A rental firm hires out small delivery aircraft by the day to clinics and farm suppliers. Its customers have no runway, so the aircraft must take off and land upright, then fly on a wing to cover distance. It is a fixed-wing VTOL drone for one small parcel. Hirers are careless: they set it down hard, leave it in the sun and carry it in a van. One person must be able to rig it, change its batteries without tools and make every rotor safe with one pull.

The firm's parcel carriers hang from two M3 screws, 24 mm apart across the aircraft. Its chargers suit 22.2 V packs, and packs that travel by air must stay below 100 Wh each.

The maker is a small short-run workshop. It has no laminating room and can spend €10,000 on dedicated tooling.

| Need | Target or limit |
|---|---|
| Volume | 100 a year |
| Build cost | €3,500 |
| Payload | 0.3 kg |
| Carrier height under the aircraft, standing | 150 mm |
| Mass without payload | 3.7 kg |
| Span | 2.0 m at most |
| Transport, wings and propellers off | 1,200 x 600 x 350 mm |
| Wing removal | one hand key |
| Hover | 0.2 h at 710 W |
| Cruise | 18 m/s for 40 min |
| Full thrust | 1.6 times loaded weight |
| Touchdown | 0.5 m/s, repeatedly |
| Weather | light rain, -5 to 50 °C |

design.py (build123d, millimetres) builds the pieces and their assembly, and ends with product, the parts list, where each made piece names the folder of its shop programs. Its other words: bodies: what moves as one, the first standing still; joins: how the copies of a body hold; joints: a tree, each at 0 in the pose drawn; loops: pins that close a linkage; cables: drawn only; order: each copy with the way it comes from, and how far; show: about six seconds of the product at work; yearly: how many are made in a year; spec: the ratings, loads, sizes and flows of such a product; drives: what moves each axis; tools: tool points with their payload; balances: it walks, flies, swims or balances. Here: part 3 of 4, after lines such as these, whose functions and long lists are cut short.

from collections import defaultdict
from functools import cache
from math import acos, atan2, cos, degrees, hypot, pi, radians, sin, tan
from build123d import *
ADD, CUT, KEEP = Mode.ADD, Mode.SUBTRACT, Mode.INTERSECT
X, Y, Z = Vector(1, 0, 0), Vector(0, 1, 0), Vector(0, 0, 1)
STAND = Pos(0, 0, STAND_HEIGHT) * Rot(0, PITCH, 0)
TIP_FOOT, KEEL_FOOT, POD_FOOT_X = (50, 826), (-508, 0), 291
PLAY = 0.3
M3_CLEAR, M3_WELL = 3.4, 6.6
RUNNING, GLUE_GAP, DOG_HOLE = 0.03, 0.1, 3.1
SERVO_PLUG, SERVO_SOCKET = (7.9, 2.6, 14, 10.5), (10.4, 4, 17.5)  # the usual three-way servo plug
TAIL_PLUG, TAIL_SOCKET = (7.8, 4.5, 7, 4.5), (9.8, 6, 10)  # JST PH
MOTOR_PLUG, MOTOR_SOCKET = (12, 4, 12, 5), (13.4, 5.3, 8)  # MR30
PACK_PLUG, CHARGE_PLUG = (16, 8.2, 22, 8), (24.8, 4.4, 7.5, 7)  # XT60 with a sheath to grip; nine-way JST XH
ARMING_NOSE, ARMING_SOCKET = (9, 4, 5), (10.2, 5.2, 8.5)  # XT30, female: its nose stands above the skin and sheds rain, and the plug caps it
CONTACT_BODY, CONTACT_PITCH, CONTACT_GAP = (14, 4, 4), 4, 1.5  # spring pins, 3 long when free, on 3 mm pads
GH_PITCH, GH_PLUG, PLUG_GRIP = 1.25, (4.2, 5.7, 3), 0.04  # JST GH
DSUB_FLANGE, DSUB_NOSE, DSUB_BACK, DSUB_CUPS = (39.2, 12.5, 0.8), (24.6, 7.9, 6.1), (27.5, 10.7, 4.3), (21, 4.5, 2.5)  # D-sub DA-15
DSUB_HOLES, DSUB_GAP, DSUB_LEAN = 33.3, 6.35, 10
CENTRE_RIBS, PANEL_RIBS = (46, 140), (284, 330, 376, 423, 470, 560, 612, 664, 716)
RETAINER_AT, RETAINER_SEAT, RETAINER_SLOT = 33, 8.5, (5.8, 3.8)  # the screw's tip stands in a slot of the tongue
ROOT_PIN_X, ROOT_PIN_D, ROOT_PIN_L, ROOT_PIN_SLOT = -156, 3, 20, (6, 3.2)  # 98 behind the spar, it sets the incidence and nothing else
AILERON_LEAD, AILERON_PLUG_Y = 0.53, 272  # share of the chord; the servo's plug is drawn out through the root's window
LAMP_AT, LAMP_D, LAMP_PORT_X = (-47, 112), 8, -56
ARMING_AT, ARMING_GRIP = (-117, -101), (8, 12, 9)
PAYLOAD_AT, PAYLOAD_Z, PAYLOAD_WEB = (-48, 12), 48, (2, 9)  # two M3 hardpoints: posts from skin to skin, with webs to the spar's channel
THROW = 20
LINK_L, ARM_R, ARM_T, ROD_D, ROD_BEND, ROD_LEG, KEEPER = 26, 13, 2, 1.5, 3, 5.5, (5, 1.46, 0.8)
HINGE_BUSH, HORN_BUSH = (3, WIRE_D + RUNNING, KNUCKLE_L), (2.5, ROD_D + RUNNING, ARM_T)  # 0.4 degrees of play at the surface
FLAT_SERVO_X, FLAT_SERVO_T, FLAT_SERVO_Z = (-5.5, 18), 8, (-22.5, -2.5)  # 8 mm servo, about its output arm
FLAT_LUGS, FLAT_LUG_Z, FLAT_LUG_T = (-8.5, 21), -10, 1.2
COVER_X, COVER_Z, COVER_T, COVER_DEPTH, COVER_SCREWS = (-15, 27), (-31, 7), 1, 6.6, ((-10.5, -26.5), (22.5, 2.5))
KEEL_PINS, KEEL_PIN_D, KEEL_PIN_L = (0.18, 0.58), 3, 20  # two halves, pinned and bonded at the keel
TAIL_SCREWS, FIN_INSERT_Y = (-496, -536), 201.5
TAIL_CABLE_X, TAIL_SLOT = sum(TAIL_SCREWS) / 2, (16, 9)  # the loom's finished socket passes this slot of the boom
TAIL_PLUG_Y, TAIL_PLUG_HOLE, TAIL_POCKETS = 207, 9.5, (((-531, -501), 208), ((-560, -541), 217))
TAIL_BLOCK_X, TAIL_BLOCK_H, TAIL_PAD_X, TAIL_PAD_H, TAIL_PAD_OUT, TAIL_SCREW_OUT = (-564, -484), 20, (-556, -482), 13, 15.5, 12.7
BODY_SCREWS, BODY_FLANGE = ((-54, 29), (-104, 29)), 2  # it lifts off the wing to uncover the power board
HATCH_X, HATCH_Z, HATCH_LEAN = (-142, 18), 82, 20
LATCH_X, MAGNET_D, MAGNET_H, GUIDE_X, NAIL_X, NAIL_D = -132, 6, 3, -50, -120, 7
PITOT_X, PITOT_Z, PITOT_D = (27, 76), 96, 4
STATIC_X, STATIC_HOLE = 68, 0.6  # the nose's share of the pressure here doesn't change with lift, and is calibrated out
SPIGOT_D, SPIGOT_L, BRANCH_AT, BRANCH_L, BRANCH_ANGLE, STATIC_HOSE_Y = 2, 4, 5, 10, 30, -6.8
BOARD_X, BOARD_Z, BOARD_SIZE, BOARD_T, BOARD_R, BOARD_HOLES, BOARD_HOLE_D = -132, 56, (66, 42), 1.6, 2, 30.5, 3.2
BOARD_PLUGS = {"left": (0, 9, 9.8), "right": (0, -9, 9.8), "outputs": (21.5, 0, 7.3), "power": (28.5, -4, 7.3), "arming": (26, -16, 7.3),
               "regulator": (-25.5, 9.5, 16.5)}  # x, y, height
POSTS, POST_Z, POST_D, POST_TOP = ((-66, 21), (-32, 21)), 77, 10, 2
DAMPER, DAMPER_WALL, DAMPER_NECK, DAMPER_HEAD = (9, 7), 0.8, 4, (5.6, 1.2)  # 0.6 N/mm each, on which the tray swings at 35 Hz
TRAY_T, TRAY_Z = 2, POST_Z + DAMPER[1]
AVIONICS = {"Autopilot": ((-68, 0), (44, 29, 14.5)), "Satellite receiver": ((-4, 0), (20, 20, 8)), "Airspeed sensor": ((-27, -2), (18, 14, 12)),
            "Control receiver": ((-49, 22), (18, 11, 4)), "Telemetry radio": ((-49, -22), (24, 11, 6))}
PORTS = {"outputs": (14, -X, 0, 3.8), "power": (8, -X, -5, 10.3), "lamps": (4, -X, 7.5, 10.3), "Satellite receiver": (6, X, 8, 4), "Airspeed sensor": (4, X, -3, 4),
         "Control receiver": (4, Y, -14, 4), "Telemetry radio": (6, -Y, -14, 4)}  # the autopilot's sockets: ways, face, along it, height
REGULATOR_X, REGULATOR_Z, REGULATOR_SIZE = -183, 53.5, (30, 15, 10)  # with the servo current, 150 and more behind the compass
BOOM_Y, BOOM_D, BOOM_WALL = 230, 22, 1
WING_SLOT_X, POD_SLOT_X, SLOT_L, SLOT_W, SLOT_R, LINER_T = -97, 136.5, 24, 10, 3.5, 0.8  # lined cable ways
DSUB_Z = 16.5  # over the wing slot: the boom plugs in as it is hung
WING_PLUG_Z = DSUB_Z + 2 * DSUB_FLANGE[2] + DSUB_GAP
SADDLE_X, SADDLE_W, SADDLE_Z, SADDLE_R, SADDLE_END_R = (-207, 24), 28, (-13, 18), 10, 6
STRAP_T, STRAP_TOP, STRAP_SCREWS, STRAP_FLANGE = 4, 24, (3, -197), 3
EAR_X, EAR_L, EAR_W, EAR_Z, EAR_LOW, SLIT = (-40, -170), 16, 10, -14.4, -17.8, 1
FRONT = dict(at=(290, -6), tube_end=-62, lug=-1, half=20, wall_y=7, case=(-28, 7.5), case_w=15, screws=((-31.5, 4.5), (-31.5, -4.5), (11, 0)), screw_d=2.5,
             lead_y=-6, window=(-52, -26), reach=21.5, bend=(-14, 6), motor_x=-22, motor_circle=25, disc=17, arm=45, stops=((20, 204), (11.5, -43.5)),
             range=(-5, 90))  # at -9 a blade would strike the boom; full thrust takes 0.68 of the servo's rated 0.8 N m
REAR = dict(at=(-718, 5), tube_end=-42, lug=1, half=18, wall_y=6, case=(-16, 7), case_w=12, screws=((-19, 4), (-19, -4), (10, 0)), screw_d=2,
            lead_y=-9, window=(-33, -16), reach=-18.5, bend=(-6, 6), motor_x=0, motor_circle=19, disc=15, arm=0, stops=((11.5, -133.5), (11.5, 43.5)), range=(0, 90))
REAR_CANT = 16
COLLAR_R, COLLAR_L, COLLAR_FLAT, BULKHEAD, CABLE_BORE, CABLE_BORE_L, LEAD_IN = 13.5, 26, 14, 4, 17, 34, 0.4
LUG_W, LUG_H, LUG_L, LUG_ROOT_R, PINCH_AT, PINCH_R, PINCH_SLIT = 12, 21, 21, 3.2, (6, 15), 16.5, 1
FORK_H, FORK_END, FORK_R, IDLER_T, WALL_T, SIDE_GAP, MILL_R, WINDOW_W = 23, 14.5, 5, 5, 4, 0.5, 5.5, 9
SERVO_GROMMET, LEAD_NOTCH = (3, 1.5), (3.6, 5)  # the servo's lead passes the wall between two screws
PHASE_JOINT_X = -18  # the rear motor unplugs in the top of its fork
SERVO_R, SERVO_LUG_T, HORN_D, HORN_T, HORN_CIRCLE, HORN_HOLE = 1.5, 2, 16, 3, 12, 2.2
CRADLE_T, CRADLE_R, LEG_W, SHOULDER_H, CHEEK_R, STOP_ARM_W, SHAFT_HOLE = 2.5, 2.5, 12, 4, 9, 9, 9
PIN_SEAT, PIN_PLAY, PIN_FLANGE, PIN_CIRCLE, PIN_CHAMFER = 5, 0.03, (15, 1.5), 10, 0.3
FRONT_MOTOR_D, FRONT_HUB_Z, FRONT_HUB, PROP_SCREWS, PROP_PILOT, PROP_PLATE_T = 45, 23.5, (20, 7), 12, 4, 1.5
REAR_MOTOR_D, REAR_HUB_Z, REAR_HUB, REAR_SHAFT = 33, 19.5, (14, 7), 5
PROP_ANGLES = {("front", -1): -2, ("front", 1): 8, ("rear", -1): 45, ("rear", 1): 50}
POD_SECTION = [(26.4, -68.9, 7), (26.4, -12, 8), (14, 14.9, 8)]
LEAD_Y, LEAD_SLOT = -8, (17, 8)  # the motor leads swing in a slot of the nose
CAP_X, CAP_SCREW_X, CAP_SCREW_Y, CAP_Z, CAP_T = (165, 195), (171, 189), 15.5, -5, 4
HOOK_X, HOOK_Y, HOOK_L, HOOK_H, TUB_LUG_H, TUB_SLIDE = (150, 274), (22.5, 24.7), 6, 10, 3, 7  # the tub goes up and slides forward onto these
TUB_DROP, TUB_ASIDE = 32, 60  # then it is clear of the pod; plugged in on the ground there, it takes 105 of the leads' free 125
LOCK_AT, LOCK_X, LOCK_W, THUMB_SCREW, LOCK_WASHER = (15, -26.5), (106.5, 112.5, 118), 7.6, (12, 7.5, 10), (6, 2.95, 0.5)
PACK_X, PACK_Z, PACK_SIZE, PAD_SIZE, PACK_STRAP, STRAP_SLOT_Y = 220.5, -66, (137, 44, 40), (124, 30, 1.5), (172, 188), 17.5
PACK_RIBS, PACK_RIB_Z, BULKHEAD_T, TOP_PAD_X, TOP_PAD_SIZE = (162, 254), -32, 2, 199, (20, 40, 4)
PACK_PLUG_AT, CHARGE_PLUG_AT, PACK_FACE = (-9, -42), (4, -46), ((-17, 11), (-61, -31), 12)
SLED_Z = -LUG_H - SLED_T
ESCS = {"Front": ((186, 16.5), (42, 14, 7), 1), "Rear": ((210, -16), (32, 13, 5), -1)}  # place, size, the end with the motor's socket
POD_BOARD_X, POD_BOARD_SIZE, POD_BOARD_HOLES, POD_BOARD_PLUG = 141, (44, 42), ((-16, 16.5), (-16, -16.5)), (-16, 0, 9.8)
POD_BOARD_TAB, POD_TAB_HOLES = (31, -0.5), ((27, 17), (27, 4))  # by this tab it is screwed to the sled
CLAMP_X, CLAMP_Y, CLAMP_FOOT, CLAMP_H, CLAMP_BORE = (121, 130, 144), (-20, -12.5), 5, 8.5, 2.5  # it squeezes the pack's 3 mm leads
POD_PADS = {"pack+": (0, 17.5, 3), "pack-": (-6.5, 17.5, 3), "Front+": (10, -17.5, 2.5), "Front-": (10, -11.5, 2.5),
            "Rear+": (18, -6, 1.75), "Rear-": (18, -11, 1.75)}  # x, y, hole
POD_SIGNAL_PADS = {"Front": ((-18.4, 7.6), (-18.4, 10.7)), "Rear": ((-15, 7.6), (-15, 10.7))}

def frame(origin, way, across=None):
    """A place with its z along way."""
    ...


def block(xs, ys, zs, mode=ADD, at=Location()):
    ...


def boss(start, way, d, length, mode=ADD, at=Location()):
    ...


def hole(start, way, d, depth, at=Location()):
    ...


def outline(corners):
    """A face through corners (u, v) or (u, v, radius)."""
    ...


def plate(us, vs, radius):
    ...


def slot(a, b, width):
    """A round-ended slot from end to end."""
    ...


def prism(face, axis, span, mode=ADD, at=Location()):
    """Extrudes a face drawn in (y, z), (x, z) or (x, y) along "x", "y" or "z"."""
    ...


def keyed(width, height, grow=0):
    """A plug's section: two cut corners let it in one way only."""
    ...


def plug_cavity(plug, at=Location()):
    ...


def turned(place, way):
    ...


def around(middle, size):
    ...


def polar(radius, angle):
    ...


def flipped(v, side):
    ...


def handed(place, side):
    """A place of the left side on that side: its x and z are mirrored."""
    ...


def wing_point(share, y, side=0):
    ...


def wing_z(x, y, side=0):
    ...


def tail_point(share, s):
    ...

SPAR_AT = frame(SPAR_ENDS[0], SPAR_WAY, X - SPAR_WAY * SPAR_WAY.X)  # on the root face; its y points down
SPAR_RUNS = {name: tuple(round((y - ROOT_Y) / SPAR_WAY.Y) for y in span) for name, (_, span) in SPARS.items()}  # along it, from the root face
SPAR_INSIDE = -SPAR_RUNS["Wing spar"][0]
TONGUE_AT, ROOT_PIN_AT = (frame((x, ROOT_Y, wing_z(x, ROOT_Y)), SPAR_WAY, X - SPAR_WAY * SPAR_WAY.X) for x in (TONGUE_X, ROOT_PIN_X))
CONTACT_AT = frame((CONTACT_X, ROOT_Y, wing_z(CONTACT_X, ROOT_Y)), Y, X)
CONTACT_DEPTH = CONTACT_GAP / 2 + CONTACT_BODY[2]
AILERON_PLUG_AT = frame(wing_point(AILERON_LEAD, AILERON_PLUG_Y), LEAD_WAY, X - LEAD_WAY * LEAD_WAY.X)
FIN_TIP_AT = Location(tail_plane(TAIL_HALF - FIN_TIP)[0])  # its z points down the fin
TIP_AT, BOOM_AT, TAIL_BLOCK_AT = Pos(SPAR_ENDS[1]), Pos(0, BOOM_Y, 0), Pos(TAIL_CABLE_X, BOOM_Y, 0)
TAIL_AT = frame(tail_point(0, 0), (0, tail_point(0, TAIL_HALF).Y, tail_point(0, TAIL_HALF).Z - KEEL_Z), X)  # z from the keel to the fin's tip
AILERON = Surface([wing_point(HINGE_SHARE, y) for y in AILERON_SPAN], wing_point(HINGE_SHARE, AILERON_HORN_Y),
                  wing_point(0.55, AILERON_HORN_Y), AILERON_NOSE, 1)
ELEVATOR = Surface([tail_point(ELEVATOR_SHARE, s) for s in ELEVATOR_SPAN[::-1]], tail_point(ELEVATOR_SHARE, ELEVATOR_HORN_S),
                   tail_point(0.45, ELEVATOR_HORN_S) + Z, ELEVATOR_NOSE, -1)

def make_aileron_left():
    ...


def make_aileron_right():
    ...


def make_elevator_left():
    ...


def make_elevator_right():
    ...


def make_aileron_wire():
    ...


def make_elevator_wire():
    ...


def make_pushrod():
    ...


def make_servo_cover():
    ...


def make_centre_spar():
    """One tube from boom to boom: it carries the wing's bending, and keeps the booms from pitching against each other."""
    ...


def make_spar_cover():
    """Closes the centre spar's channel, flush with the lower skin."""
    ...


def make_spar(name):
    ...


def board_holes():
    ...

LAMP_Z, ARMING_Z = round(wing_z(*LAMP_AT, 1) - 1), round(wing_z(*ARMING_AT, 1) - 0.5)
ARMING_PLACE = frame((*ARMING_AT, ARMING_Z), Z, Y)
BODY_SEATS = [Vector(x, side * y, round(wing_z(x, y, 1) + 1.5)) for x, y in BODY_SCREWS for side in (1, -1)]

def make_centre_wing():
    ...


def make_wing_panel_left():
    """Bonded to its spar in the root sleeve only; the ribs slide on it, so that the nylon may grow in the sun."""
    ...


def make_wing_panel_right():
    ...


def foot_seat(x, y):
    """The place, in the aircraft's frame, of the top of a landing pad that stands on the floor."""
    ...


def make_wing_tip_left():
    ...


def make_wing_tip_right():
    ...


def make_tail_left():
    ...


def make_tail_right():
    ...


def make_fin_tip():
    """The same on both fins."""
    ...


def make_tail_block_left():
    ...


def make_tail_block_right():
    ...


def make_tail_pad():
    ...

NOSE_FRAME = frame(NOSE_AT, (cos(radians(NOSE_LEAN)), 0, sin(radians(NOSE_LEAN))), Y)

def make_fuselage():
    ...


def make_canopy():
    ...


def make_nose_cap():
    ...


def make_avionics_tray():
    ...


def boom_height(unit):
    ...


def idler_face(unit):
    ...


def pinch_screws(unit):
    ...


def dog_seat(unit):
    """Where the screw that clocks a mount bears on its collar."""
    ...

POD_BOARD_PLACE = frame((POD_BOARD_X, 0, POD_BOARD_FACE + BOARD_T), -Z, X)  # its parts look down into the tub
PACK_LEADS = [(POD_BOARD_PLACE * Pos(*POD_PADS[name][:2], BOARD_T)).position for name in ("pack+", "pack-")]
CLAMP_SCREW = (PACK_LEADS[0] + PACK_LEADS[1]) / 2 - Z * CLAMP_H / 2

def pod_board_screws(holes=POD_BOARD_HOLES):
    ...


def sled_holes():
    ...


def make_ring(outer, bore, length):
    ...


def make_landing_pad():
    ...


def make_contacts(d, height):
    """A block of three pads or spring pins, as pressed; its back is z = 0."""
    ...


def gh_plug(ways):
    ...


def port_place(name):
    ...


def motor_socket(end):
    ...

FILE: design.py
def make_propeller_plate():
    with BuildPart() as piece:
        with BuildSketch():
            Circle(FRONT_HUB[0] / 2)
            with Locations((PROP_SCREWS / 2, 0), (-PROP_SCREWS / 2, 0)):
                Circle(M3_CLEAR / 2, mode=CUT)
        extrude(amount=PROP_PLATE_T)
    return piece.part


def servo_span(unit):
    return (idler_face(unit) + IDLER_T + SIDE_GAP, unit["half"] - HORN_T - 1)


def make_tilt_servo(unit):
    ear = unit["screw_d"] + 0.5
    with BuildPart() as case:
        prism(plate(unit["case"], around(0, unit["case_w"]), SERVO_R), "y", servo_span(unit))
        prism(plate((unit["screws"][0][0] - ear, unit["screws"][-1][0] + ear), around(0, unit["case_w"]), 2), "y", (unit["wall_y"], unit["wall_y"] + SERVO_LUG_T))
        boss((unit["case"][0], unit["lead_y"], 0), -X, *SERVO_GROMMET)
        for x, z in unit["screws"]:
            hole((x, 0, z), Y, unit["screw_d"] + PLAY, 20)
        hole((0, servo_span(unit)[1], 0), -Y, 6.05, 6)
    return case.part


def make_tilt_horn():
    """The 25-tooth output with its disc horn; the disc's face is y = 0."""
    with BuildPart() as horn:
        boss((0, 0, 0), -Y, HORN_D, HORN_T)
        boss((0, 0, 0), -Y, 6, HORN_T + 6.9)
        for k in range(4):
            x, z = polar(HORN_CIRCLE / 2, 45 + 90 * k)
            hole((x, 0, z), -Y, 2, HORN_T)
    return horn.part


def make_flat_servo():
    with BuildPart() as case:
        prism(plate(FLAT_SERVO_X, around(0, FLAT_SERVO_T), 1), "z", FLAT_SERVO_Z)
        prism(plate((FLAT_LUGS[0] - 2.4, FLAT_LUGS[1] + 2.4), around(FLAT_LUG_Z, 5), 2), "y", around(0, FLAT_LUG_T))
        for x in FLAT_LUGS:
            hole((x, -2, FLAT_LUG_Z), Y, 2.4, 4)
        hole((0, 0, FLAT_SERVO_Z[1]), -Z, 4.05, 5)
    return case.part


def make_servo_arm():
    with BuildPart() as arm:
        prism(slot((0, -2.2), (0, ARM_R + 2.2), 4.4), "z", around(0, ARM_T))
        boss((0, 0, 0), -Z, 4, 4.9 - FLAT_SERVO_Z[1])
        hole((0, ARM_R, -ARM_T), Z, ROD_D + RUNNING, 2 * ARM_T)
    return arm.part


PACK_REAR = PACK_X - PACK_SIZE[0] / 2
PACK_PLUG_PLACE, CHARGE_PLUG_PLACE = (frame((PACK_REAR, *at), -X, Z) for at in (PACK_PLUG_AT, CHARGE_PLUG_AT))

def make_pack():
    with BuildPart() as pack:
        prism(plate(around(0, PACK_SIZE[1]), (PACK_Z, PACK_Z + PACK_SIZE[2]), 3), "x", around(PACK_X, PACK_SIZE[0]))
        block((PACK_REAR, PACK_REAR + PACK_FACE[2]), *PACK_FACE[:2], CUT)
    return pack.part


def make_pack_socket():
    """Let into the pack's rear face: the XT60, and the charger's socket for the cell taps and the thermistor."""
    with BuildPart() as socket:
        block((PACK_REAR, PACK_REAR + PACK_FACE[2]), *PACK_FACE[:2])
        plug_cavity(PACK_PLUG, PACK_PLUG_PLACE)
        plug_cavity(CHARGE_PLUG, CHARGE_PLUG_PLACE)
    return socket.part


def make_pack_strap():
    """Round the pack, and through two slots round the tub's floor."""
    half = [(STRAP_SLOT_Y, POD_SECTION[0][1]), (STRAP_SLOT_Y, PACK_Z), (PACK_SIZE[1] / 2, PACK_Z, 3), (PACK_SIZE[1] / 2, PACK_Z + PACK_SIZE[2], 3)]
    inner = outline(half + [(-y, *rest) for y, *rest in half[::-1]])
    with BuildPart() as strap:
        prism(Face(inner.outer_wire().offset_2d(0.8)), "x", PACK_STRAP)
        prism(inner, "x", PACK_STRAP, CUT)
    return strap.part


def make_damper():
    """A hollow ball, buttoned into its post below and the tray above."""
    (d, height), neck, (head, head_h) = DAMPER, DAMPER_NECK / 2, DAMPER_HEAD
    low, high, bore = -POST_TOP, height + TRAY_T, neck - DAMPER_WALL
    with BuildPart() as damper:
        with BuildSketch(Plane.XZ):
            with BuildLine():
                Polyline((bore, DAMPER_WALL), (bore, low - head_h), (neck, low - head_h), (head / 2, low), (neck, low), (neck, 0), (head / 2, 0))
                ThreePointArc((head / 2, 0), (d / 2, height / 2), (head / 2, height))
                Polyline((head / 2, height), (neck, height), (neck, high), (head / 2, high), (neck, high + head_h), (bore, high + head_h), (bore, height - DAMPER_WALL))
                Line((bore, height - DAMPER_WALL), (head / 2 - 0.3, height - DAMPER_WALL))
                ThreePointArc((head / 2 - 0.3, height - DAMPER_WALL), (d / 2 - DAMPER_WALL, height / 2), (head / 2 - 0.3, DAMPER_WALL))
                Line((head / 2 - 0.3, DAMPER_WALL), (bore, DAMPER_WALL))
            make_face()
        revolve(axis=Axis.Z)
    return damper.part


def make_lamp():
    with BuildPart() as lamp:
        boss((0, 0, 0), Z, LAMP_D + 2, 4.5)
        fillet(lamp.edges().sort_by(Axis.Z)[-1], 3.5)
        boss((0, 0, 0), -Z, LAMP_D, 11)
    return lamp.part


def make_arming_socket():
    with BuildPart() as socket:
        block(around(0, ARMING_SOCKET[0]), around(0, ARMING_SOCKET[1]), (-ARMING_SOCKET[2], 0))
        prism(keyed(*ARMING_NOSE[:2], PLUG_GRIP), "z", (0, ARMING_NOSE[2]))
    return socket.part


def make_arming_plug():
    thick, wide, high = ARMING_GRIP
    with BuildPart() as plug:
        extrude(plate(around(0, wide), around(0, thick), 2.5), amount=high)
        fillet(plug.faces().sort_by(Axis.Z)[-1].edges(), 2)
        for y in around(0, thick + 3):  # a waist for the fingers
            hole((-wide, y, high / 2.5), X, 5, 2 * wide)
        hole((0, -thick, high - 2.2), Y, 1.6, 2 * thick)  # for a lanyard
        prism(keyed(*ARMING_NOSE[:2]), "z", (0, ARMING_NOSE[2]), CUT)
    return plug.part


PITOT_PLACE = frame((PITOT_X[0], 0, PITOT_Z), X, -Y)
BRANCH = frame((0, 0, BRANCH_AT), (sin(radians(BRANCH_ANGLE)), 0, -cos(radians(BRANCH_ANGLE))))


def make_pitot():
    """Total pressure comes down the middle; static pressure from four side holes, through the jacket, to the branch."""
    static = STATIC_X - PITOT_X[0]
    with BuildPart() as tube:
        boss((0, 0, 0), Z, PITOT_D, PITOT_X[1] - PITOT_X[0])
        fillet(tube.edges().sort_by(Axis.Z)[-1], 1.2)
        boss((0, 0, 0), Z, SPIGOT_D, BRANCH_L, at=BRANCH)
        hole((0, 0, 1), Z, PITOT_D - 1, static)
        boss((0, 0, -SPIGOT_L), Z, SPIGOT_D, SPIGOT_L + static + 2)
        hole((0, 0, -SPIGOT_L), Z, 1.2, 60)
        hole((0, 0, BRANCH_L), -Z, SPIGOT_D / 2, BRANCH_L - 3, BRANCH)
        for k in range(4):
            hole((*polar(PITOT_D, 90 * k), static), (*polar(-1, 90 * k), 0), STATIC_HOLE, PITOT_D - 1.3)
    return tube.part


# ---------------------------------------------------------------- where each copy sits, and how it gets there

SIDES = {1: "left", -1: "right"}
HERE = Location()
PLACES, BODIES = defaultdict(list), defaultdict(list, frame=[])
JOINS, JOINTS, LOOPS, DRIVES, CABLES = [], [], [], [], []


def spot(point, at=HERE):
    return [round(v, 3) for v in (STAND * at * Pos(point)).position]


def heading(way, at=HERE):
    return [round(v, 6) for v in turned(STAND * at, Vector(way).normalized())]


def copy_of(piece, place=HERE, body="frame", join=None):
    """Places a copy; join is (the other copy, how)."""
    PLACES[piece].append(STAND * place)
    name = f"{piece}-{len(PLACES[piece])}"
    BODIES[body].append(name)
    if join:
        JOINS.append([name, *join])
    return name


def put(copies, way=None, travel=60, at=HERE):
    step = {"put": [copies] if isinstance(copies, str) else list(copies)}
    return step if way is None else {**step, "from": heading(way, at), "travel": travel}


def driven_in(piece, places, body="frame", join=None, travel=60):
    """One step for copies that come along their own z: screws, inserts, pins."""
    return put([copy_of(piece, place, body, join) for place in places], Z, travel, places[0])


def by_path(copies, *moves, at=HERE):
    """moves: (way, length), from the copy's place outward."""
    return {**put(copies), "path": [[length * v for v in heading(way, at)] for way, length in moves]}


def inserts(host, places, d=3):
    return driven_in(f"Insert M{d}", places, join=(host, "press"))


def aside(name, steps, way, travel, at=HERE):
    return [{"group": name, "steps": steps}, put("@" + name, way, travel, at)]


def plugged(piece, place, socket, travel=20):
    return put(copy_of(piece, place, join=(socket, "press")), Z, travel, place)


def dsub_steps(piece, place, host):
    screws = [place * Pos(x, 0, 0) for x in around(0, DSUB_HOLES)]
    return [inserts(host, screws, 2), driven_in(piece, [place]), driven_in("Pan screw M2x4", [at * Pos(0, 0, DSUB_FLANGE[2]) for at in screws])]


def hinge(name, on, at, point, axis, span=None):
    JOINTS.append({"name": name, "type": "hinge", "on": on, "moves": name, "at": spot(point, at), "axis": heading(axis, at), **({"range": list(span)} if span else {})})


def drive(joint, by, rated, peak, speed):
    DRIVES.append({"joint": joint, "by": by, "rated": rated, "peak": peak, "speed": speed, "brake": False})


def surface_steps(kind, surface, side, host):
    """Servo, surface, hinge wire and pushrod; servo arm and horn make a parallelogram."""
    name, at, down = f"{SIDES[side]} {kind.lower()}", surface.at(side), surface.down(side)
    servo, mouth, pin = at * Pos(LINK_L, 0, 0), down * surface.opens, down * ARM_R
    case, arm = copy_of("Surface servo", servo), copy_of("Surface servo arm", servo * Rot(0, 0, 90 - 90 * down), name + " servo")
    steps = [inserts(host, [servo * frame((x, -mouth * FLAT_LUG_T / 2, FLAT_LUG_Z), Y * mouth) for x in FLAT_LUGS], 2), put([case, arm], Y * mouth, 60, at),
             driven_in("Pan screw M2x4", [servo * frame((x, mouth * FLAT_LUG_T / 2, FLAT_LUG_Z), Y * mouth) for x in FLAT_LUGS])]
    if surface.opens > 0:
        outside = down * (COVER_DEPTH + COVER_T)
        steps += [inserts(host, [servo * frame((x, down * COVER_DEPTH, z), Y * down) for x, z in COVER_SCREWS], 2),
                  put(copy_of("Servo cover", servo * frame((0, max(outside, down * COVER_DEPTH), 0), -Y, X)), Y * down, 60, at),
                  driven_in("Pan screw M2x4", [servo * frame((x, outside, z), Y * down) for x, z in COVER_SCREWS])]
    rod = copy_of("Pushrod", at * Pos(0, pin, 0), name + " rod")
    flap = copy_of(f"{kind} {SIDES[side]}", at, name)
    bushes = [driven_in("Hinge bush", [at * frame((0, 0, end - way * HINGE_BUSH[2]), Z * way)], name, (flap, "glue"), 20) for end, way in zip(surface.span, (-1, 1))]
    bushes.append(driven_in("Horn bush", [at * Pos(0, pin, -ARM_T / 2)], name, (flap, "glue"), 10))
    steps += [*aside(name, [put(flap), *bushes], -X, 80, at),
              put(copy_of(f"{kind} wire", at * Pos(0, 0, sum(surface.span) / 2), join=(host, "glue")), Z * surface.opens, surface.wire_length + 80, at),
              by_path(rod, (Z, 7), (Y * down, 40), at=at)]
    keepers = [copy_of("Rod keeper", at * frame((x, pin, -ARM_T / 2 - 0.2), -Z), name + " rod", (rod, "press")) for x in (0, LINK_L)]
    steps.append(by_path(keepers, (-Z, 5), (Y * down, 40), at=at))
    axis = Z * -down  # a positive angle lowers the trailing edge
    hinge(name + " servo", "frame", servo, (0, 0, 0), axis, (-THROW, THROW))
    hinge(name + " rod", name + " servo", servo, (0, pin, 0), axis)
    hinge(name, "frame", at, (0, 0, 0), axis, (-THROW, THROW))
    LOOPS.append({"between": [name + " rod", name], "at": spot((0, pin, 0), at), "axis": heading(axis, at)})
    drive(name + " servo", [case, arm], 0.15, 0.45, 400)
    return steps


def retainer_seat(side):
    return handed(TONGUE_AT, side) * frame((0, side * RETAINER_SEAT, -RETAINER_AT), Y * side)


def panel_steps(side):
    """The aileron's contacts close by themselves as the panel slides home."""
    spar_at = handed(SPAR_AT, side)
    panel = copy_of(f"Wing panel {SIDES[side]}", spar_at)
    tubes = [copy_of(name, spar_at * Pos(0, 0, start)) for name, (start, _) in SPAR_RUNS.items()]
    JOINS.extend([tube, holder, "glue"] for tube, holder in zip(tubes, (panel, *tubes)))
    spar = aside(f"{SIDES[side]} spar", [put(tubes[0]), *(put(tube, Z, 80, spar_at) for tube in tubes[1:])], -Z, SPAR_RUNS["Outer spar"][1] + 20, spar_at)
    joint, root = handed(AILERON_PLUG_AT, side), handed(CONTACT_AT, side)
    socket = copy_of("Servo socket", joint)
    steps = [put(panel), *spar, driven_in("Incidence pin", [handed(ROOT_PIN_AT, side) * frame((0, 0, ROOT_PIN_L / 2), -Z)], join=(panel, "glue")),
             *surface_steps("Aileron", AILERON, side, panel),
             driven_in("Root pins", [root * frame((0, 0, CONTACT_DEPTH), -Z, X)], join=(panel, "glue"), travel=20),
             *aside(f"{SIDES[side]} aileron plug", [put(socket), plugged("Servo plug", joint, socket)], -Z, 60, joint)]
    tip = copy_of(f"Wing tip {SIDES[side]}", handed(TIP_AT, side), join=(panel, "glue"))
    foot = foot_seat(TIP_FOOT[0], side * TIP_FOOT[1])
    steps += [put(tip, Z, 60, spar_at), put(copy_of("Landing pad", foot, join=(tip, "glue")), -Z, 30, foot)]
    return [*aside(f"{SIDES[side]} panel", steps, Z, SPAR_INSIDE + 40, spar_at), driven_in("Button screw M3x10", [retainer_seat(side)])]


def wing_steps():
    wing = copy_of("Centre wing")
    spar, socket = copy_of("Centre spar", join=(wing, "glue")), copy_of("Arming socket", ARMING_PLACE, join=(wing, "glue"))
    return [put(wing), put(spar, -Z, 100), put(copy_of("Spar cover", join=(wing, "glue")), -Z, 100),
            *(step for side in SIDES for step in dsub_steps("Wing plug", frame((WING_SLOT_X, side * BOOM_Y, WING_PLUG_Z), -Z, -X), wing)),
            inserts(wing, [Pos(x, y, BOARD_Z) for x, y in board_holes()] + [Pos(seat) for seat in BODY_SEATS]),
            inserts(wing, [frame((PAYLOAD_AT[0], side * PAYLOAD_AT[1], PAYLOAD_Z), -Z) for side in SIDES]),
            *(inserts(wing, [retainer_seat(side)]) for side in SIDES),
            *(driven_in("Root pads", [handed(CONTACT_AT, side) * Pos(0, 0, -CONTACT_DEPTH)], join=(wing, "glue"), travel=20) for side in SIDES),
            driven_in("Status lamp", [Pos(LAMP_AT[0], side * LAMP_AT[1], LAMP_Z) for side in SIDES], join=(wing, "glue")),
            put(socket, Z),
            driven_in("Servo regulator", [Pos(REGULATOR_X, 0, REGULATOR_Z)], join=(wing, "glue")),
            put(copy_of("Power board", Pos(BOARD_X, 0, BOARD_Z)), Z),
            driven_in("Button screw M3x5", [Pos(x, y, BOARD_Z + BOARD_T) for x, y in board_holes()])]


AUTOPILOT_PLACE = Pos(*AVIONICS["Autopilot"][0], TRAY_Z + TRAY_T)


def fuselage_steps():
    shell, tray = copy_of("Fuselage"), copy_of("Avionics tray", Pos(0, 0, TRAY_Z))
    cap, canopy = copy_of("Nose cap", join=(shell, "glue")), copy_of("Canopy")
    magnets = [copy_of("Magnet", Pos(LATCH_X, 0, z), join=(host, "glue")) for z, host in ((HATCH_Z - MAGNET_H, shell), (HATCH_Z, canopy))]
    JOINS.append([*magnets, "magnet"])
    posts, top = [(x, side * y) for x, y in POSTS for side in SIDES], TRAY_Z + TRAY_T
    units = [copy_of(name, Pos(*at, top), join=(tray, "glue")) for name, (at, _) in AVIONICS.items()]
    dampers = driven_in("Tray damper", [Pos(x, y, POST_Z) for x, y in posts], join=("Centre wing-1", "snap"))
    JOINS.extend([tray, damper, "snap"] for damper in dampers["put"])
    plugs = [plugged(f"Plug GH{ways}", AUTOPILOT_PLACE * port_place(name), units[0], 4) for name, (ways, *_) in PORTS.items()]
    hinge_at = spot((HATCH_X[1], 0, 105))
    return [*aside("fuselage", [put(shell), put(magnets[0], Z), put(cap, Z, 40, NOSE_FRAME),
                                by_path(copy_of("Pitot tube", PITOT_PLACE, join=(cap, "glue")), (-X, 65), (Z, 40))], Z, 80),
            driven_in("Button screw M3x6", [Pos(seat + Z * BODY_FLANGE) for seat in BODY_SEATS]),
            dampers,
            *aside("tray", [put(tray), put(units[0], Z), *plugs, put(units[1:], Z)], Z, 60),
            {"group": "canopy", "steps": [put(canopy), put(magnets[1], -Z)]},
            {**put("@canopy", (-1, 0, 0.6), 80), "turn": {"at": hinge_at, "axis": heading(Y), "angle": 25}}]


def unit_place(unit, side):
    x, z = unit["at"]
    if unit is FRONT:
        return Pos(x, side * BOOM_Y, z)
    return Pos(0, side * BOOM_Y, 0) * Rot(-side * REAR_CANT, 0, 0) * Pos(x, 0, z) * Rot(0, 0, 180)


def motor_place(unit, side):
    up = 1 if unit["reach"] > 0 else -1
    return unit_place(unit, side) * frame((unit["motor_x"], 0, unit["reach"] + up * CRADLE_T), Z * up, X)


def servo_joint(unit, side):
    """The tilt servo's plug lies in the boom's mouth, and is drawn out through the grommet to part it."""
    return unit_place(unit, side) * frame((unit["tube_end"] - COLLAR_L, 0, boom_height(unit)), X, Y)


def phase_joint(side):
    """The boom's three-core extension ends here, bonded to the fork's wall over the rear servo."""
    return unit_place(REAR, side) * frame((PHASE_JOINT_X, REAR["wall_y"] - WALL_T - MOTOR_SOCKET[0] / 2, (FORK_H - MOTOR_SOCKET[1]) / 2), X, Y)


def motor_plug(place, socket, out):
    return by_path(copy_of("Motor plug", place, join=(socket, "press")), (turned(place, Z), MOTOR_PLUG[3] + 0.5), (out, 40))


def tilt_steps(end, unit, side, boom):
    """The steps that fit the mount, those that fit the cradle with its motor, and those for the propeller."""
    at, motor, idler, half = unit_place(unit, side), motor_place(unit, side), idler_face(unit), unit["half"]
    tilt, rotor, front = f"{SIDES[side]} {end.lower()} tilt", f"{SIDES[side]} {end.lower()} rotor", unit is FRONT
    holder, cradle_copy = copy_of(f"{end} mount", at, join=(boom, "clamp")), copy_of(f"{end} cradle", at, tilt)
    seat = at * frame((0, idler, 0), Y)
    pin = copy_of("Pivot pin", at * frame((0, -half - CRADLE_T, 0), Y, X), tilt)
    rings = [copy_of("Bearing outer ring", seat, join=(holder, "press")), copy_of("Bearing inner ring", seat, tilt)]
    servo = [copy_of(f"{end} tilt servo", at), copy_of(f"{end} tilt horn", at * Pos(0, half, 0), tilt)]
    stops = [at * frame((x, idler + IDLER_T, z), -Y) for x, z in (polar(*stop) for stop in unit["stops"])]
    socket = copy_of("Servo socket", servo_joint(unit, side))
    fixed = [*aside(f"{tilt} plug", [put(socket), plugged("Servo plug", servo_joint(unit, side), socket)], X, 80, at),
             *aside(f"{tilt} mount", [put(holder), driven_in("Cable bush", [at * frame((unit["tube_end"], 0, boom_height(unit)), -X)], join=(holder, "press")),
                                      put(rings, -Y, 40, at), driven_in("Stop dowel", stops, join=(holder, "press")), put(servo, Y, 60, at),
                                      driven_in(f"Cap screw M{unit['screw_d']}x6", [at * frame((x, unit["wall_y"] + SERVO_LUG_T, z), Y) for x, z in unit["screws"]])], X, 60, at),
             driven_in("Button screw M3x5", [at * dog_seat(unit)], travel=40),
             driven_in("Cap screw M3x12", [at * frame((x, LUG_W / 2, z), Y) for x, z in pinch_screws(unit)], travel=40)]
    spin = motor * Rot(0, 0, PROP_ANGLES[end.lower(), side] * (1 if front else -1))
    stator_copy, bell = copy_of(f"{end} motor stator", motor, tilt), copy_of(f"{end} motor bell", spin, rotor)
    motor_parts = [stator_copy, bell] + ([copy_of("Front motor ring", spin, rotor)] if front else [])
    base_screws = [motor * frame((*polar(unit["motor_circle"] / 2, 45 + 90 * k), -CRADLE_T), -Z) for k in range(4)]
    horn_screws = [at * frame((x, half + CRADLE_T, z), Y) for x, z in (polar(HORN_CIRCLE / 2, 45 + 90 * k) for k in range(4))]
    pin_screws = [at * frame((x, -half - CRADLE_T - PIN_FLANGE[1], 0), -Y) for x in around(0, PIN_CIRCLE)]
    moving = [*aside(f"{tilt} cradle", [put(cradle_copy), put(motor_parts, Z, 40, motor), driven_in("Button screw M3x6", base_screws, tilt)],
                     Z if front else (1, 0, -1), 70, at),
              put(pin, -Y, 40, at), driven_in("Pan screw M2x4", pin_screws, tilt, travel=40), driven_in("Pan screw M2x5", horn_screws, tilt, travel=40)]
    if front:
        turn, top = side, FRONT_HUB_Z + FRONT_HUB[1]
        prop = [driven_in(f"Front propeller {'CCW' if turn > 0 else 'CW'}", [spin * Pos(0, 0, FRONT_HUB_Z)], rotor),
                driven_in("Propeller plate", [spin * Pos(0, 0, top)], rotor),
                driven_in("Button screw M3x12", [spin * Pos(k * PROP_SCREWS / 2, 0, top + PROP_PLATE_T) for k in (1, -1)], rotor)]
        drive(tilt, servo, 0.8, 2.2, 40)
        drive(rotor, [stator_copy, bell], 0.35, 0.6, 7000 * 6)
    else:
        turn, top = -side, REAR_HUB_Z + REAR_HUB[1]
        prop = [put(copy_of(f"Rear propeller {'CCW' if turn > 0 else 'CW'}", spin * Pos(0, 0, top) * Rot(180, 0, 0), rotor), Z, 40, motor),
                driven_in("Lock nut M5", [spin * Pos(0, 0, top)], rotor, travel=30)]
        phases = copy_of("Motor socket", phase_joint(side), join=(holder, "glue"))
        fixed.append(put(phases, Z, 30, at))
        moving.append(motor_plug(phase_joint(side), phases, turned(at, Z)))
        drive(tilt, servo, 0.3, 0.9, 40)
        drive(rotor, [stator_copy, bell], 0.12, 0.2, 12000 * 6)
    hinge(tilt, "frame", at, (0, 0, 0), Y if front else -Y, unit["range"])
    hinge(rotor, tilt, motor, (0, 0, 0), Z * (turn if front else -turn))
    return fixed, moving, prop


def esc_place(end):
    return Pos(*ESCS[end][0], -LUG_H)


def controller_steps(at, side):
    """Sled, pod board, speed controllers and the pack's leads are screwed and soldered together on the bench, and go in as one. Then the two motors' plugs."""
    sled = copy_of("Controller sled", at * Pos(0, 0, SLED_Z))
    controllers = {end: copy_of(f"{end} speed controller", at * esc_place(end), join=(sled, "glue")) for end in ESCS}
    tab, clamp = pod_board_screws(POD_TAB_HOLES), copy_of("Lead clamp", at)
    grip = [put(clamp), inserts(clamp, [at * frame((CLAMP_SCREW.X, CLAMP_Y[1], CLAMP_SCREW.Z), Y)], 2), put(copy_of("Lead bar", at), -Y, 20),
            driven_in("Pan screw M2x8", [at * frame((CLAMP_SCREW.X, CLAMP_Y[0], CLAMP_SCREW.Z), -Y)])]
    bench = [put(sled), put([copy_of("Standoff", at * Pos(x, y, SLED_Z), join=(sled, "press")) for x, y, _ in tab], -Z, 20), put(controllers.values(), Z),
             put(copy_of("Pod board", at * POD_BOARD_PLACE), Z), driven_in("Button screw M3x5", [at * Pos(seat) for seat in tab]),
             *aside(f"{SIDES[side]} lead clamp", grip, -Z, 30)]
    steps = [*aside(f"{SIDES[side]} sled", bench, -Z, 60),
             *(driven_in(f"Button screw M3x{length}", [at * POD_BOARD_PLACE * Pos(x, y, BOARD_T + foot)])
               for (x, y), length, foot in zip(POD_BOARD_HOLES, (10, 5), (CLAMP_FOOT, 0))),
             driven_in("Pan screw M2x5", [at * frame((x, y, SLED_Z), -Z) for x, y in sled_holes()]),
             put(copy_of("Top pad", at * Pos(TOP_PAD_X, 0, SLED_Z - TOP_PAD_SIZE[2]), join=(sled, "glue")), -Z)]
    return steps, [motor_plug(at * esc_place(end) * motor_socket(end), controller, -Z) for end, controller in controllers.items()]


def boom_steps(side):
    """The steps that hang a finished boom under the wing, and those that follow last: pack and propellers.

    The loom and the rear motor's extension are drawn in with their plugs on, while the tube is open and before the sleeves cross it.
    """
    at, y = Pos(0, side * BOOM_Y, 0), side * BOOM_Y
    boom = copy_of("Boom", at)
    saddle = copy_of(f"Saddle {SIDES[side]}", at, join=(boom, "clamp"))
    front, rear = tilt_steps("Front", FRONT, side, boom), tilt_steps("Rear", REAR, side, boom)
    top, tub = copy_of("Pod top", at, join=(boom, "clamp")), copy_of("Pod tub", at)
    cap_screws = [(x, k * CAP_SCREW_Y) for x in CAP_SCREW_X for k in (1, -1)]
    power, motor_plugs = controller_steps(at, side)
    tail_block = copy_of(f"Tail block {SIDES[side]}", handed(TAIL_BLOCK_AT, side))
    steps = [put(boom),
             *aside(f"{SIDES[side]} saddle", [put(saddle), inserts(saddle, [Pos(x, y, SADDLE_Z[1]) for x in STRAP_SCREWS]),
                                              inserts(saddle, [frame((x, y - side * EAR_W / 2, EAR_Z), Y * -side) for x in EAR_X], 2.5)], X, 480),
             driven_in("Cap screw M2.5x10", [frame((x, y + side * EAR_W / 2, EAR_Z), Y * side) for x in EAR_X]),
             *(driven_in("Slot liner", [at * frame((x, 0, 0), way, X)], join=(boom, "glue")) for x, way in ((WING_SLOT_X, Z), (POD_SLOT_X, -Z))),
             by_path(copy_of("Tail socket", tail_joint(side), join=(tail_block, "glue")), (Y * side, BOOM_Y - TAIL_PLUG_Y - TAIL_SOCKET[2] / 2), (-X, 200)),
             *dsub_steps("Boom socket", Pos(WING_SLOT_X, y, DSUB_Z), saddle),
             driven_in("Boom sleeve", [frame((x, y - side * BOOM_D / 2, 0), Y * side) for x in TAIL_SCREWS], join=(boom, "glue")),
             put(tail_block, Y * -side),
             *front[0], *rear[0],
             *aside(f"{SIDES[side]} pod top", [put(top), inserts(top, [at * frame((x, k, CAP_Z), -Z) for x, k in cap_screws] + [at * frame(seat, -Z) for seat in pod_board_screws()]),
                                               inserts(top, [at * frame((LOCK_X[1], *LOCK_AT), -X)])], Z, 80),
             put(copy_of("Pod cap", at, join=(boom, "clamp")), -Z),
             driven_in("Button screw M3x10", [at * frame((x, k, CAP_Z - SLIT - CAP_T), -Z) for x, k in cap_screws]),
             *power, *front[1], *rear[1], *motor_plugs]
    JOINS.append([f"{piece}-{len(PLACES['Boom'])}" for piece in ("Boom socket", "Wing plug")] + ["press"])
    wing_strap = copy_of(f"Strap {SIDES[side]}", at)
    tape = copy_of(f"Strap tape {SIDES[side]}", at, join=(wing_strap, "glue"))
    hung = [*aside(f"{SIDES[side]} boom", steps, -Z, 200),
            *aside(f"{SIDES[side]} strap", [put(wing_strap), put(tape, -Z)], Z, 60),
            *(driven_in(f"Cap screw M3x{length}", [Pos(x, y, SADDLE_Z[1] + STRAP_FLANGE)]) for x, length in zip(STRAP_SCREWS, (12, 8)))]
    pad = copy_of("Pack pad", at * Pos(PACK_X, 0, PACK_Z - PAD_SIZE[2]), join=(tub, "glue"))
    pack, socket = copy_of("Battery pack", at), copy_of("Pack socket", at)
    plug = copy_of("Pack plug", at * PACK_PLUG_PLACE, join=(socket, "press"))
    lock = copy_of("Thumb screw", at * frame((LOCK_X[0], *LOCK_AT), -X))
    strap = copy_of("Pack strap", at, join=(pack, "tie"))
    JOINS.extend([[strap, tub, "tie"], [tub, top, "snap"]])
    cassette = [put(tub), put(copy_of("Landing pad", at * Pos(POD_FOOT_X, 0, POD_SECTION[0][1]), join=(tub, "glue")), -Z, 30),
                put(lock, -X, 30), driven_in("Retaining washer", [at * frame((LOCK_X[1] - 1.3, *LOCK_AT), X)], join=(lock, "press"), travel=15),
                put(pad, Z, 80), put([pack, socket], Z, 80), by_path(plug, (-X, 10), (Z, 50)),
                {"put": [strap], "in_place": "tied"}]
    last = [{"group": f"{SIDES[side]} tub", "steps": cassette},
            by_path(f"@{SIDES[side]} tub", (-X, TUB_SLIDE), (-Z, TUB_DROP), (-Y, TUB_ASIDE)),
            *front[2], *rear[2]]
    return hung, last


def tail_joint(side):
    return frame((TAIL_CABLE_X, side * TAIL_PLUG_Y, 0), Y * -side, X)


def tail_steps():
    left, foot = copy_of("Tail left", TAIL_AT), foot_seat(*KEEL_FOOT)
    right = copy_of("Tail right", handed(TAIL_AT, -1), join=(left, "glue"))
    pins = driven_in("Keel pin", [frame(tail_point(share, 0) + Y * KEEL_PIN_L / 2, -Y) for share in KEEL_PINS], join=(left, "glue"))
    pad = copy_of("Landing pad", foot, join=(left, "glue"))
    JOINS.extend([other, right, "glue"] for other in (*pins["put"], pad))
    steps = [put(left), pins, put(right, -Y), put(pad, -Z, 30, foot)]
    for side, tail in zip(SIDES, (left, right)):
        steps += [put(copy_of("Fin tip", handed(FIN_TIP_AT, side), join=(tail, "glue")), -Z, 30, handed(FIN_TIP_AT, side)),
                  inserts(tail, [frame((x, side * FIN_INSERT_Y, 0), Y * side) for x in TAIL_SCREWS]), *surface_steps("Elevator", ELEVATOR, side, tail)]
    fitting = [plugged("Tail plug", tail_joint(side), f"Tail socket-{k + 1}") for k, side in enumerate(SIDES)]  # by hand, with the tail 50 short of its place
    fitting += aside("tail", steps, Z, 320)
    for side in SIDES:
        at = Pos(0, side * BOOM_Y, 0) * Rot(90 - 90 * side, 0, 0)
        fitting += [put(copy_of("Tail pad", at), Y, 40, at), driven_in("Cap screw M3x45", [at * frame((x, TAIL_SCREW_OUT, 0), Y) for x in TAIL_SCREWS], travel=80)]
    return fitting


def order_of_assembly():
    steps = wing_steps() + fuselage_steps()
    (left, left_last), (right, right_last) = boom_steps(1), boom_steps(-1)
    steps += left + right + panel_steps(1) + panel_steps(-1) + tail_steps() + left_last + right_last
    return steps + [plugged("Arming plug", ARMING_PLACE, "Arming socket-1")]


ORDER = order_of_assembly()




def cable(d, colours, corners, moving=None):
    """Lays one core a colour side by side along corners, with round bends; moving: (body, how many of the last corners it carries)."""
    corners, colours = [Vector(c) for c in corners], colours.split()
    spread = d / 2 / sin(pi / len(colours)) if colours[1:] else 0
    ways = [(b - a).normalized() for a, b in zip(corners, corners[1:])]
    stops = [(0, corners[0], ways[0])]
    for k in range(1, len(corners) - 1):
        turn = acos(max(-1, min(1, ways[k - 1].dot(ways[k]))))
        room = min((corners[k] - corners[j]).length * (0.95 if j in (0, len(corners) - 1) else 0.5) for j in (k - 1, k + 1))
        back = max((3.2 * d + 2 * spread) * tan(turn / 2), min(room, 2 * d + 2 * spread))
        for place, way in ((corners[k] - ways[k - 1] * back, ways[k - 1]), (corners[k] + ways[k] * back, ways[k])):
            if min((place - other).length for other in (stops[-1][1], corners[-1])) > 0.8:
                stops.append((k, place, way))
    stops.append((len(corners) - 1, corners[-1], ways[-1]))
    for n, colour in enumerate(colours):
        last, through = ways[0], []
        out = Plane((0, 0, 0), z_dir=last).from_local_coords(polar(spread, 360 * n / len(colours)))
        for k, place, way in stops:
            out, last = out - (last + way) * (out.dot(way) / (1 + last.dot(way))), way
            through.append([moving[0] if moving and k >= len(corners) - moving[1] else "frame", spot(place + out), heading(way)])
        CABLES.append({"d": d, "finish": f"{colour} rubber", "through": through})


def ribbon(d, colours, corners, across):
    """Lays cores side by side along across; a corner's fourth number is their pitch there."""
    colours = colours.split()
    for n, colour in enumerate(colours):
        cable(d, colour, [Vector(c[:3]) + across * (n - (len(colours) - 1) / 2) * (c[3] if c[3:] else d) for c in map(tuple, corners)])


def here(at, *points):
    return [(at * Pos(p)).position for p in points]


def board_plug(name):
    x, y, height = BOARD_PLUGS[name]
    return Vector(BOARD_X + x, y, BOARD_Z + BOARD_T + height)


def pod_pad(at, z):
    return (POD_BOARD_PLACE * Pos(*at[:2], z)).position


def plug_back(place, plug, *further):
    """Where the lead leaves a plug, and points beyond it."""
    return here(place, *((0, 0, plug[2] - plug[3] + run) for run in (0, *further)))


def socket_back(place, socket, *further):
    return here(place, *((0, 0, -socket[2] - run) for run in (0, *further)))


def port_lead(name, *further):
    return plug_back(AUTOPILOT_PLACE * port_place(name), gh_plug(PORTS[name][0]), *further)


DECK = TRAY_Z + TRAY_T
PACK_WIRE, FRONT_WIRE, REAR_WIRE, PHASE_WIRE, CORE = 3, 3, 2.2, 1.8, 1  # 14, 14, 16, 18 and 22 AWG thin wall
FINE, HOSE = 0.8, 3  # 26 AWG, which JST GH contacts take, for every core that ends in one and for the throttle leads; silicone hose
SERVO_LEAD, SENSOR_LEAD = "brown red orange", "red black white yellow"
SATELLITE_LEAD = SENSOR_LEAD + " green blue"  # 5 V, ground, the receiver's UART and the compass's I2C
POD_LOOM = "red red black black yellow green white white"  # feed, ground, arming, current, two throttles
WING_LOOM = POD_LOOM + " red red brown brown orange orange orange"  # and the servos' supply, ground and three signals

def lay_pod(side):
    boom = Pos(0, side * BOOM_Y, 0)
    for pad, colour, pin, (low_x, low_z), (back_x, back_z) in zip(PACK_LEADS, ("red", "black"), (-3.6, 3.6), ((142, -59.5), (141, -54)), ((121.5, -45.8), (117, -40.5))):
        end = plug_back(PACK_PLUG_PLACE, PACK_PLUG)[0] + Z * pin  # from the clamp, one loose turn round the tub's tail
        cable(PACK_WIRE, colour, here(boom, pad, (pad.X, pad.Y, low_z), (low_x, 21, low_z), (back_x, 21, back_z), (back_x, end.Y, (back_z + end.Z) / 2), end))
    (x, y), size, _ = ESCS["Front"]
    for pole, colour, lane in (("+", "red", 3), ("-", "black", -3)):
        cable(FRONT_WIRE, colour, here(boom, (x - size[0] / 2, y + lane, -16.5), pod_pad(POD_PADS["Front" + pole], -FRONT_WIRE / 2)))
    for pad, colour, lane in zip(POD_SIGNAL_PADS["Front"], ("white", "black"), (-0.5, 0.5)):
        cable(FINE, colour, here(boom, (x - size[0] / 2, y + lane, -15), (156, 4 + lane, -14), (140, -6 + 2 * lane, -17.4), pod_pad(pad, -FINE / 2)))
    (x, y), size, _ = ESCS["Rear"]
    for pole, colour, lane in (("+", "red", -1.2), ("-", "black", 1.2)):
        cable(REAR_WIRE, colour, here(boom, (x - size[0] / 2, y + 4 + lane, -14.6), (184 + lane, y + 4 + lane, -14.3), (172 + lane, 3 + lane, -16.3), pod_pad(POD_PADS["Rear" + pole], -REAR_WIRE / 2)))
    for pad, colour, lane in zip(POD_SIGNAL_PADS["Rear"], ("white", "black"), (-0.5, 0.5)):
        cable(FINE, colour, here(boom, (x - size[0] / 2, y - 4 + lane, -15.2), (166, y - 4 + lane, -14.5), (140, -9 + lane, -17.4), pod_pad(pad, -FINE / 2)))

    for lane in (-2, 0, 2):  # motor phases: half a turn round the servo's end, which the tilt unwinds
        at, y, exit_x = unit_place(FRONT, side), LEAD_Y + lane, FRONT["motor_x"] - 21
        start = plug_back(boom * esc_place("Front") * motor_socket("Front") * Pos(3 + lane, 0, 0), MOTOR_PLUG)
        wrap = here(at, (lane - 42, 19 + lane, -13.5), (lane - 32, y, -13.5), (-16, y, -9.5), (10, y, -9.5), (10, y, 9.5))
        cable(PHASE_WIRE, "red", start + wrap + here(at, (exit_x - 7, y, 13.6), (exit_x - 7, y, 25.3), (exit_x, y, 25.3)), (f"{SIDES[side]} front tilt", 3))
        at, y = unit_place(REAR, side), lane - 3
        start = plug_back(boom * esc_place("Rear") * motor_socket("Rear") * Pos(lane, 0, 0), MOTOR_PLUG, 2.3)
        run = here(boom, (171, start[0].Y - side * BOOM_Y, -14.8), (162, lane - 10, -15), (150, lane, -15), (138, lane, -15), (132, lane, -6), (TAIL_SCREWS[1] - 20, lane, -6))
        joint = phase_joint(side) * Pos(y - REAR["wall_y"] + WALL_T + MOTOR_SOCKET[0] / 2, 0, 0)
        cable(PHASE_WIRE, "black", start + run + here(at, (-115, lane, 0.5), (-36.5, lane - 1, 0.5)) + socket_back(joint, MOTOR_SOCKET, 3.7)[::-1])
        wrap = plug_back(joint, MOTOR_PLUG, 20.3) + here(at, (9.3, y, -8.2))
        cable(PHASE_WIRE, "black", wrap + here(at, (-21, y, -10.6), (-21, y, -22.3), (-12.4, y, -22.3)), (f"{SIDES[side]} rear tilt", 3))


def lay_boom(side):
    boom = Pos(0, side * BOOM_Y, 0)

    def to_cups(dx, y, z):
        return here(boom, (WING_SLOT_X + dx, y, z), (WING_SLOT_X + dx, y, DSUB_Z - DSUB_BACK[2] - DSUB_CUPS[2]))

    def from_servo(unit, x):
        return here(unit_place(unit, side), *((u, unit["lead_y"], 0) for u in (unit["case"][0] - SERVO_GROMMET[1], x)))

    plug = pod_pad(POD_BOARD_PLUG, BOARD_T + POD_BOARD_PLUG[2])
    loop = here(boom, plug, plug - Z * 6.2, (112.5, 0, plug.Z - 6.2), (112.5, 0, -14.7), (129.5, 0, -14.7), (129.5, 0, -2))
    cable(CORE, POD_LOOM, loop + to_cups(7, 0, -2))

    joint = servo_joint(FRONT, side)
    cable(CORE, SERVO_LEAD, from_servo(FRONT, -40) + plug_back(joint, SERVO_PLUG, 28)[::-1])
    cable(CORE, SERVO_LEAD, socket_back(joint, SERVO_SOCKET, 10) + here(boom, (155, 0, 3)) + to_cups(1, 0, 3))
    joint = servo_joint(REAR, side)
    cable(CORE, SERVO_LEAD, from_servo(REAR, -27) + here(unit_place(REAR, side), (-36, -1, -3.5)) + plug_back(joint, SERVO_PLUG, 16)[::-1])
    cable(CORE, SERVO_LEAD, socket_back(joint, SERVO_SOCKET, 10) + here(boom, (-605, 6, 0), (-565, 6, 0), (-548, 0, 5)) + to_cups(-8, 0, 5))

    servo, joint = ELEVATOR.at(side) * Pos(LINK_L, 0, 0), tail_joint(side)
    way = [*((TAIL_CABLE_X + 10, s) for s in (160, 190, 205, 220, 300)), (TAIL_CABLE_X, 300)]  # a loop in the fin lets the plug out by 85
    inside = [Vector(x, *tuple(tail_point(0, side * s))[1:]) for x, s in way]
    start = here(servo, (6, 0, FLAT_SERVO_Z[0]), (6, 0, FLAT_SERVO_Z[0] - 10))
    cable(CORE, SERVO_LEAD, start + inside + plug_back(joint, TAIL_PLUG, 6.4)[::-1])
    run = here(boom, (TAIL_CABLE_X, 2.6 * side, 0), (TAIL_SCREWS[0] - 4, 2.6 * side, 4.4), (TAIL_SCREWS[0] + 10, 2.6 * side, 4.4), (-440, 0, 1))
    cable(CORE, SERVO_LEAD, socket_back(joint, TAIL_SOCKET) + run + to_cups(-4, 0, 1))


def lay_wing(side):
    def mean(x, y):
        return Vector(x, side * y, wing_z(x, y))

    def over_to(end):
        return [end + Vector(0, side * y, z) for y, z in ((10, -5.5), (10, 5), (0, 5), (0, 0))]

    plug = board_plug(SIDES[side])
    cups = Vector(WING_SLOT_X, side * (BOOM_Y - DSUB_CUPS[1] / 2), WING_PLUG_Z + DSUB_BACK[2] + DSUB_CUPS[2] / 2)
    run = [(*cups, 1.3), (*(cups - Y * side * 12), 1.3), *(mean(x, y) for x, y in ((-108, 190), (-137, 150), (-137, 112), (-134, 75), (-132, 40)))]
    ribbon(CORE, WING_LOOM, [*run, *over_to(plug)], X)

    def in_panel(*stations):
        return [flipped(wing_point(share, y), side) for share, y in stations]

    servo, joint, root = AILERON.at(side) * Pos(LINK_L, 0, 0), handed(AILERON_PLUG_AT, side), handed(CONTACT_AT, side)
    start, share = here(servo, (6, 0, FLAT_SERVO_Z[0]), (6, 0, FLAT_SERVO_Z[0] - 10)), AILERON_LEAD
    slack = in_panel((share, PANEL_RIBS[4]), (share, 320), (0.72, 316), (0.72, 302), (share, 296))
    cable(CORE, SERVO_LEAD, start + slack + plug_back(joint, SERVO_PLUG))
    slack = in_panel((0.62, 246), (0.62, 275), (0.75, 275))
    cable(CORE, SERVO_LEAD, socket_back(joint, SERVO_SOCKET, 9) + slack + here(root, (0, 0, CONTACT_DEPTH + 4), (0, 0, CONTACT_DEPTH)))
    run = [mean(x, y) for x, y in ((-141, 215), (-149, 150), (-149, 112), (-146, 75), (-143, 40))]
    cable(CORE, SERVO_LEAD, here(root, (0, 0, -CONTACT_DEPTH), (0, 0, -CONTACT_DEPTH - 4)) + run + over_to(plug - X * 9))

    y, (end, turn) = 2 + side * 2, port_lead("lamps", 12)
    cable(FINE, "blue black", [(LAMP_AT[0], side * (LAMP_AT[1] - LAMP_D / 2), LAMP_Z - 9), mean(LAMP_PORT_X, 70), (LAMP_PORT_X, y, 62), (LAMP_PORT_X, y, 80.5),
                               (turn.X, 12 + side, 80.5), turn + Y * side * 1.5, end + Y * side * 1.5])


def lay_fuselage():
    plug = board_plug("arming")
    for colour, pin in (("yellow", 1), ("black", -1)):
        start = socket_back(ARMING_PLACE * Pos(2.5 * pin, 0.6 * pin, 0), ARMING_SOCKET, 7)
        end = plug + X * 0.6 * pin
        cable(FINE, colour, start + [(start[0].X, -85, start[1].Z), (-113 + pin, -60, 58), (-112 + pin, -36, 63), end + Vector(0, -5, 3.5), end + Z * 3.5, end])
    plug, x = board_plug("regulator"), REGULATOR_X + REGULATOR_SIZE[0] / 2
    for colour, pin in zip(("red", "black", "black", "orange"), (-1.5, -0.5, 0.5, 1.5)):
        start, end = Vector(x - 3, 3 * pin, REGULATOR_Z + REGULATOR_SIZE[2]), plug + Y * 2.5 * pin
        cable(PHASE_WIRE, colour, [start, (start.X, start.Y, plug.Z + 5.9), end + Z * 5.9, end])
    for name, colours, x in (("outputs", "black " + "white " * 12 + "black", -121), ("power", "red red green blue green blue black black", -114)):  # loops leave the tray free to swing
        plug, (end, turn) = board_plug(name), port_lead(name, 8)
        ribbon(FINE, colours, [(*plug, GH_PITCH), plug + Z * 6, (x, plug.Y, 79), (x, end.Y, end.Z), (*end, GH_PITCH)], Y)
    face = {name: around(at[0], size[0]) for name, (at, size) in AVIONICS.items()}
    for name, colours in (("Satellite receiver", SATELLITE_LEAD), ("Airspeed sensor", SENSOR_LEAD)):
        start = port_lead(name)[0]
        cable(FINE, colours, [start, (face[name][0], start.Y, start.Z)])
    for name, side in (("Control receiver", 1), ("Telemetry radio", -1)):
        end, turn = port_lead(name, 5.5)
        cable(FINE, SENSOR_LEAD, [(face[name][0], turn.Y, DECK + 3), turn, end])
    ports = face["Airspeed sensor"][1] + SPIGOT_L
    cable(HOSE, "white", [(PITOT_X[0] - SPIGOT_L, 0, PITOT_Z), (ports, 0, PITOT_Z)])
    cable(HOSE, "white", here(PITOT_PLACE * BRANCH, (0, 0, BRANCH_L), (0, 0, -STATIC_HOSE_Y / sin(radians(BRANCH_ANGLE)))) + [(ports, STATIC_HOSE_Y, PITOT_Z)])


for hand in SIDES:
    lay_pod(hand)
    lay_boom(hand)
    lay_wing(hand)
lay_fuselage()


def copies(name, piece):
    return [place * piece for place in PLACES[name]]


if __name__ == "__main__":
    assembly = Compound(children=[
        *copies("Centre wing", make_centre_wing()),  # Centre wing
        *copies("Centre spar", make_centre_spar()),  # Centre spar
        *copies("Spar cover", make_spar_cover()),  # Spar cover
        *copies("Wing panel left", make_wing_panel_left()),  # Wing panel left
        *copies("Wing panel right", make_wing_panel_right()),  # Wing panel right
        *copies("Wing tip left", make_wing_tip_left()),  # Wing tip left
        *copies("Wing tip right", make_wing_tip_right()),  # Wing tip right
        *copies("Wing spar", make_spar("Wing spar")),  # Wing spar
        *copies("Middle spar", make_spar("Middle spar")),  # Middle spar
        *copies("Outer spar", make_spar("Outer spar")),  # Outer spar
        *copies("Incidence pin", make_ring(ROOT_PIN_D, 0, ROOT_PIN_L)),  # Incidence pin
        *copies("Root pads", make_contacts(3, 0)),  # Root pads
        *copies("Root pins", make_contacts(1.5, CONTACT_GAP)),  # Root pins
        *copies("Aileron left", make_aileron_left()),  # Aileron left
        *copies("Aileron right", make_aileron_right()),  # Aileron right
        *copies("Aileron wire", make_aileron_wire()),  # Aileron wire
        *copies("Servo cover", make_servo_cover()),  # Servo cover
        *copies("Tail left", make_tail_left()),  # Tail left
        *copies("Tail right", make_tail_right()),  # Tail right
        *copies("Fin tip", make_fin_tip()),  # Fin tip
        *copies("Keel pin", make_ring(KEEL_PIN_D, 0, KEEL_PIN_L)),  # Keel pin
        *copies("Elevator left", make_elevator_left()),  # Elevator left
        *copies("Elevator right", make_elevator_right()),  # Elevator right
        *copies("Elevator wire", make_elevator_wire()),  # Elevator wire
        *copies("Tail block left", make_tail_block_left()),  # Tail block left
        *copies("Tail block right", make_tail_block_right()),  # Tail block right
        *copies("Tail pad", make_tail_pad()),  # Tail pad
        *copies("Pushrod", make_pushrod()),  # Pushrod
        *copies("Rod keeper", make_ring(*KEEPER)),  # Rod keeper
        *copies("Hinge bush", make_ring(*HINGE_BUSH)),  # Hinge bush
        *copies("Horn bush", make_ring(*HORN_BUSH)),  # Horn bush
        *copies("Surface servo", make_flat_servo()),  # Surface servo
        *copies("Surface servo arm", make_servo_arm()),  # Surface servo arm
        *copies("Landing pad", make_landing_pad()),  # Landing pad
        *copies("Fuselage", make_fuselage()),  # Fuselage
        *copies("Canopy", make_canopy()),  # Canopy
        *copies("Nose cap", make_nose_cap()),  # Nose cap
        *copies("Pitot tube", make_pitot()),  # Pitot tube
        *copies("Magnet", make_ring(MAGNET_D, 0, MAGNET_H)),  # Magnet
        *copies("Avionics tray", make_avionics_tray()),  # Avionics tray
        *copies("Tray damper", make_damper()),  # Tray damper
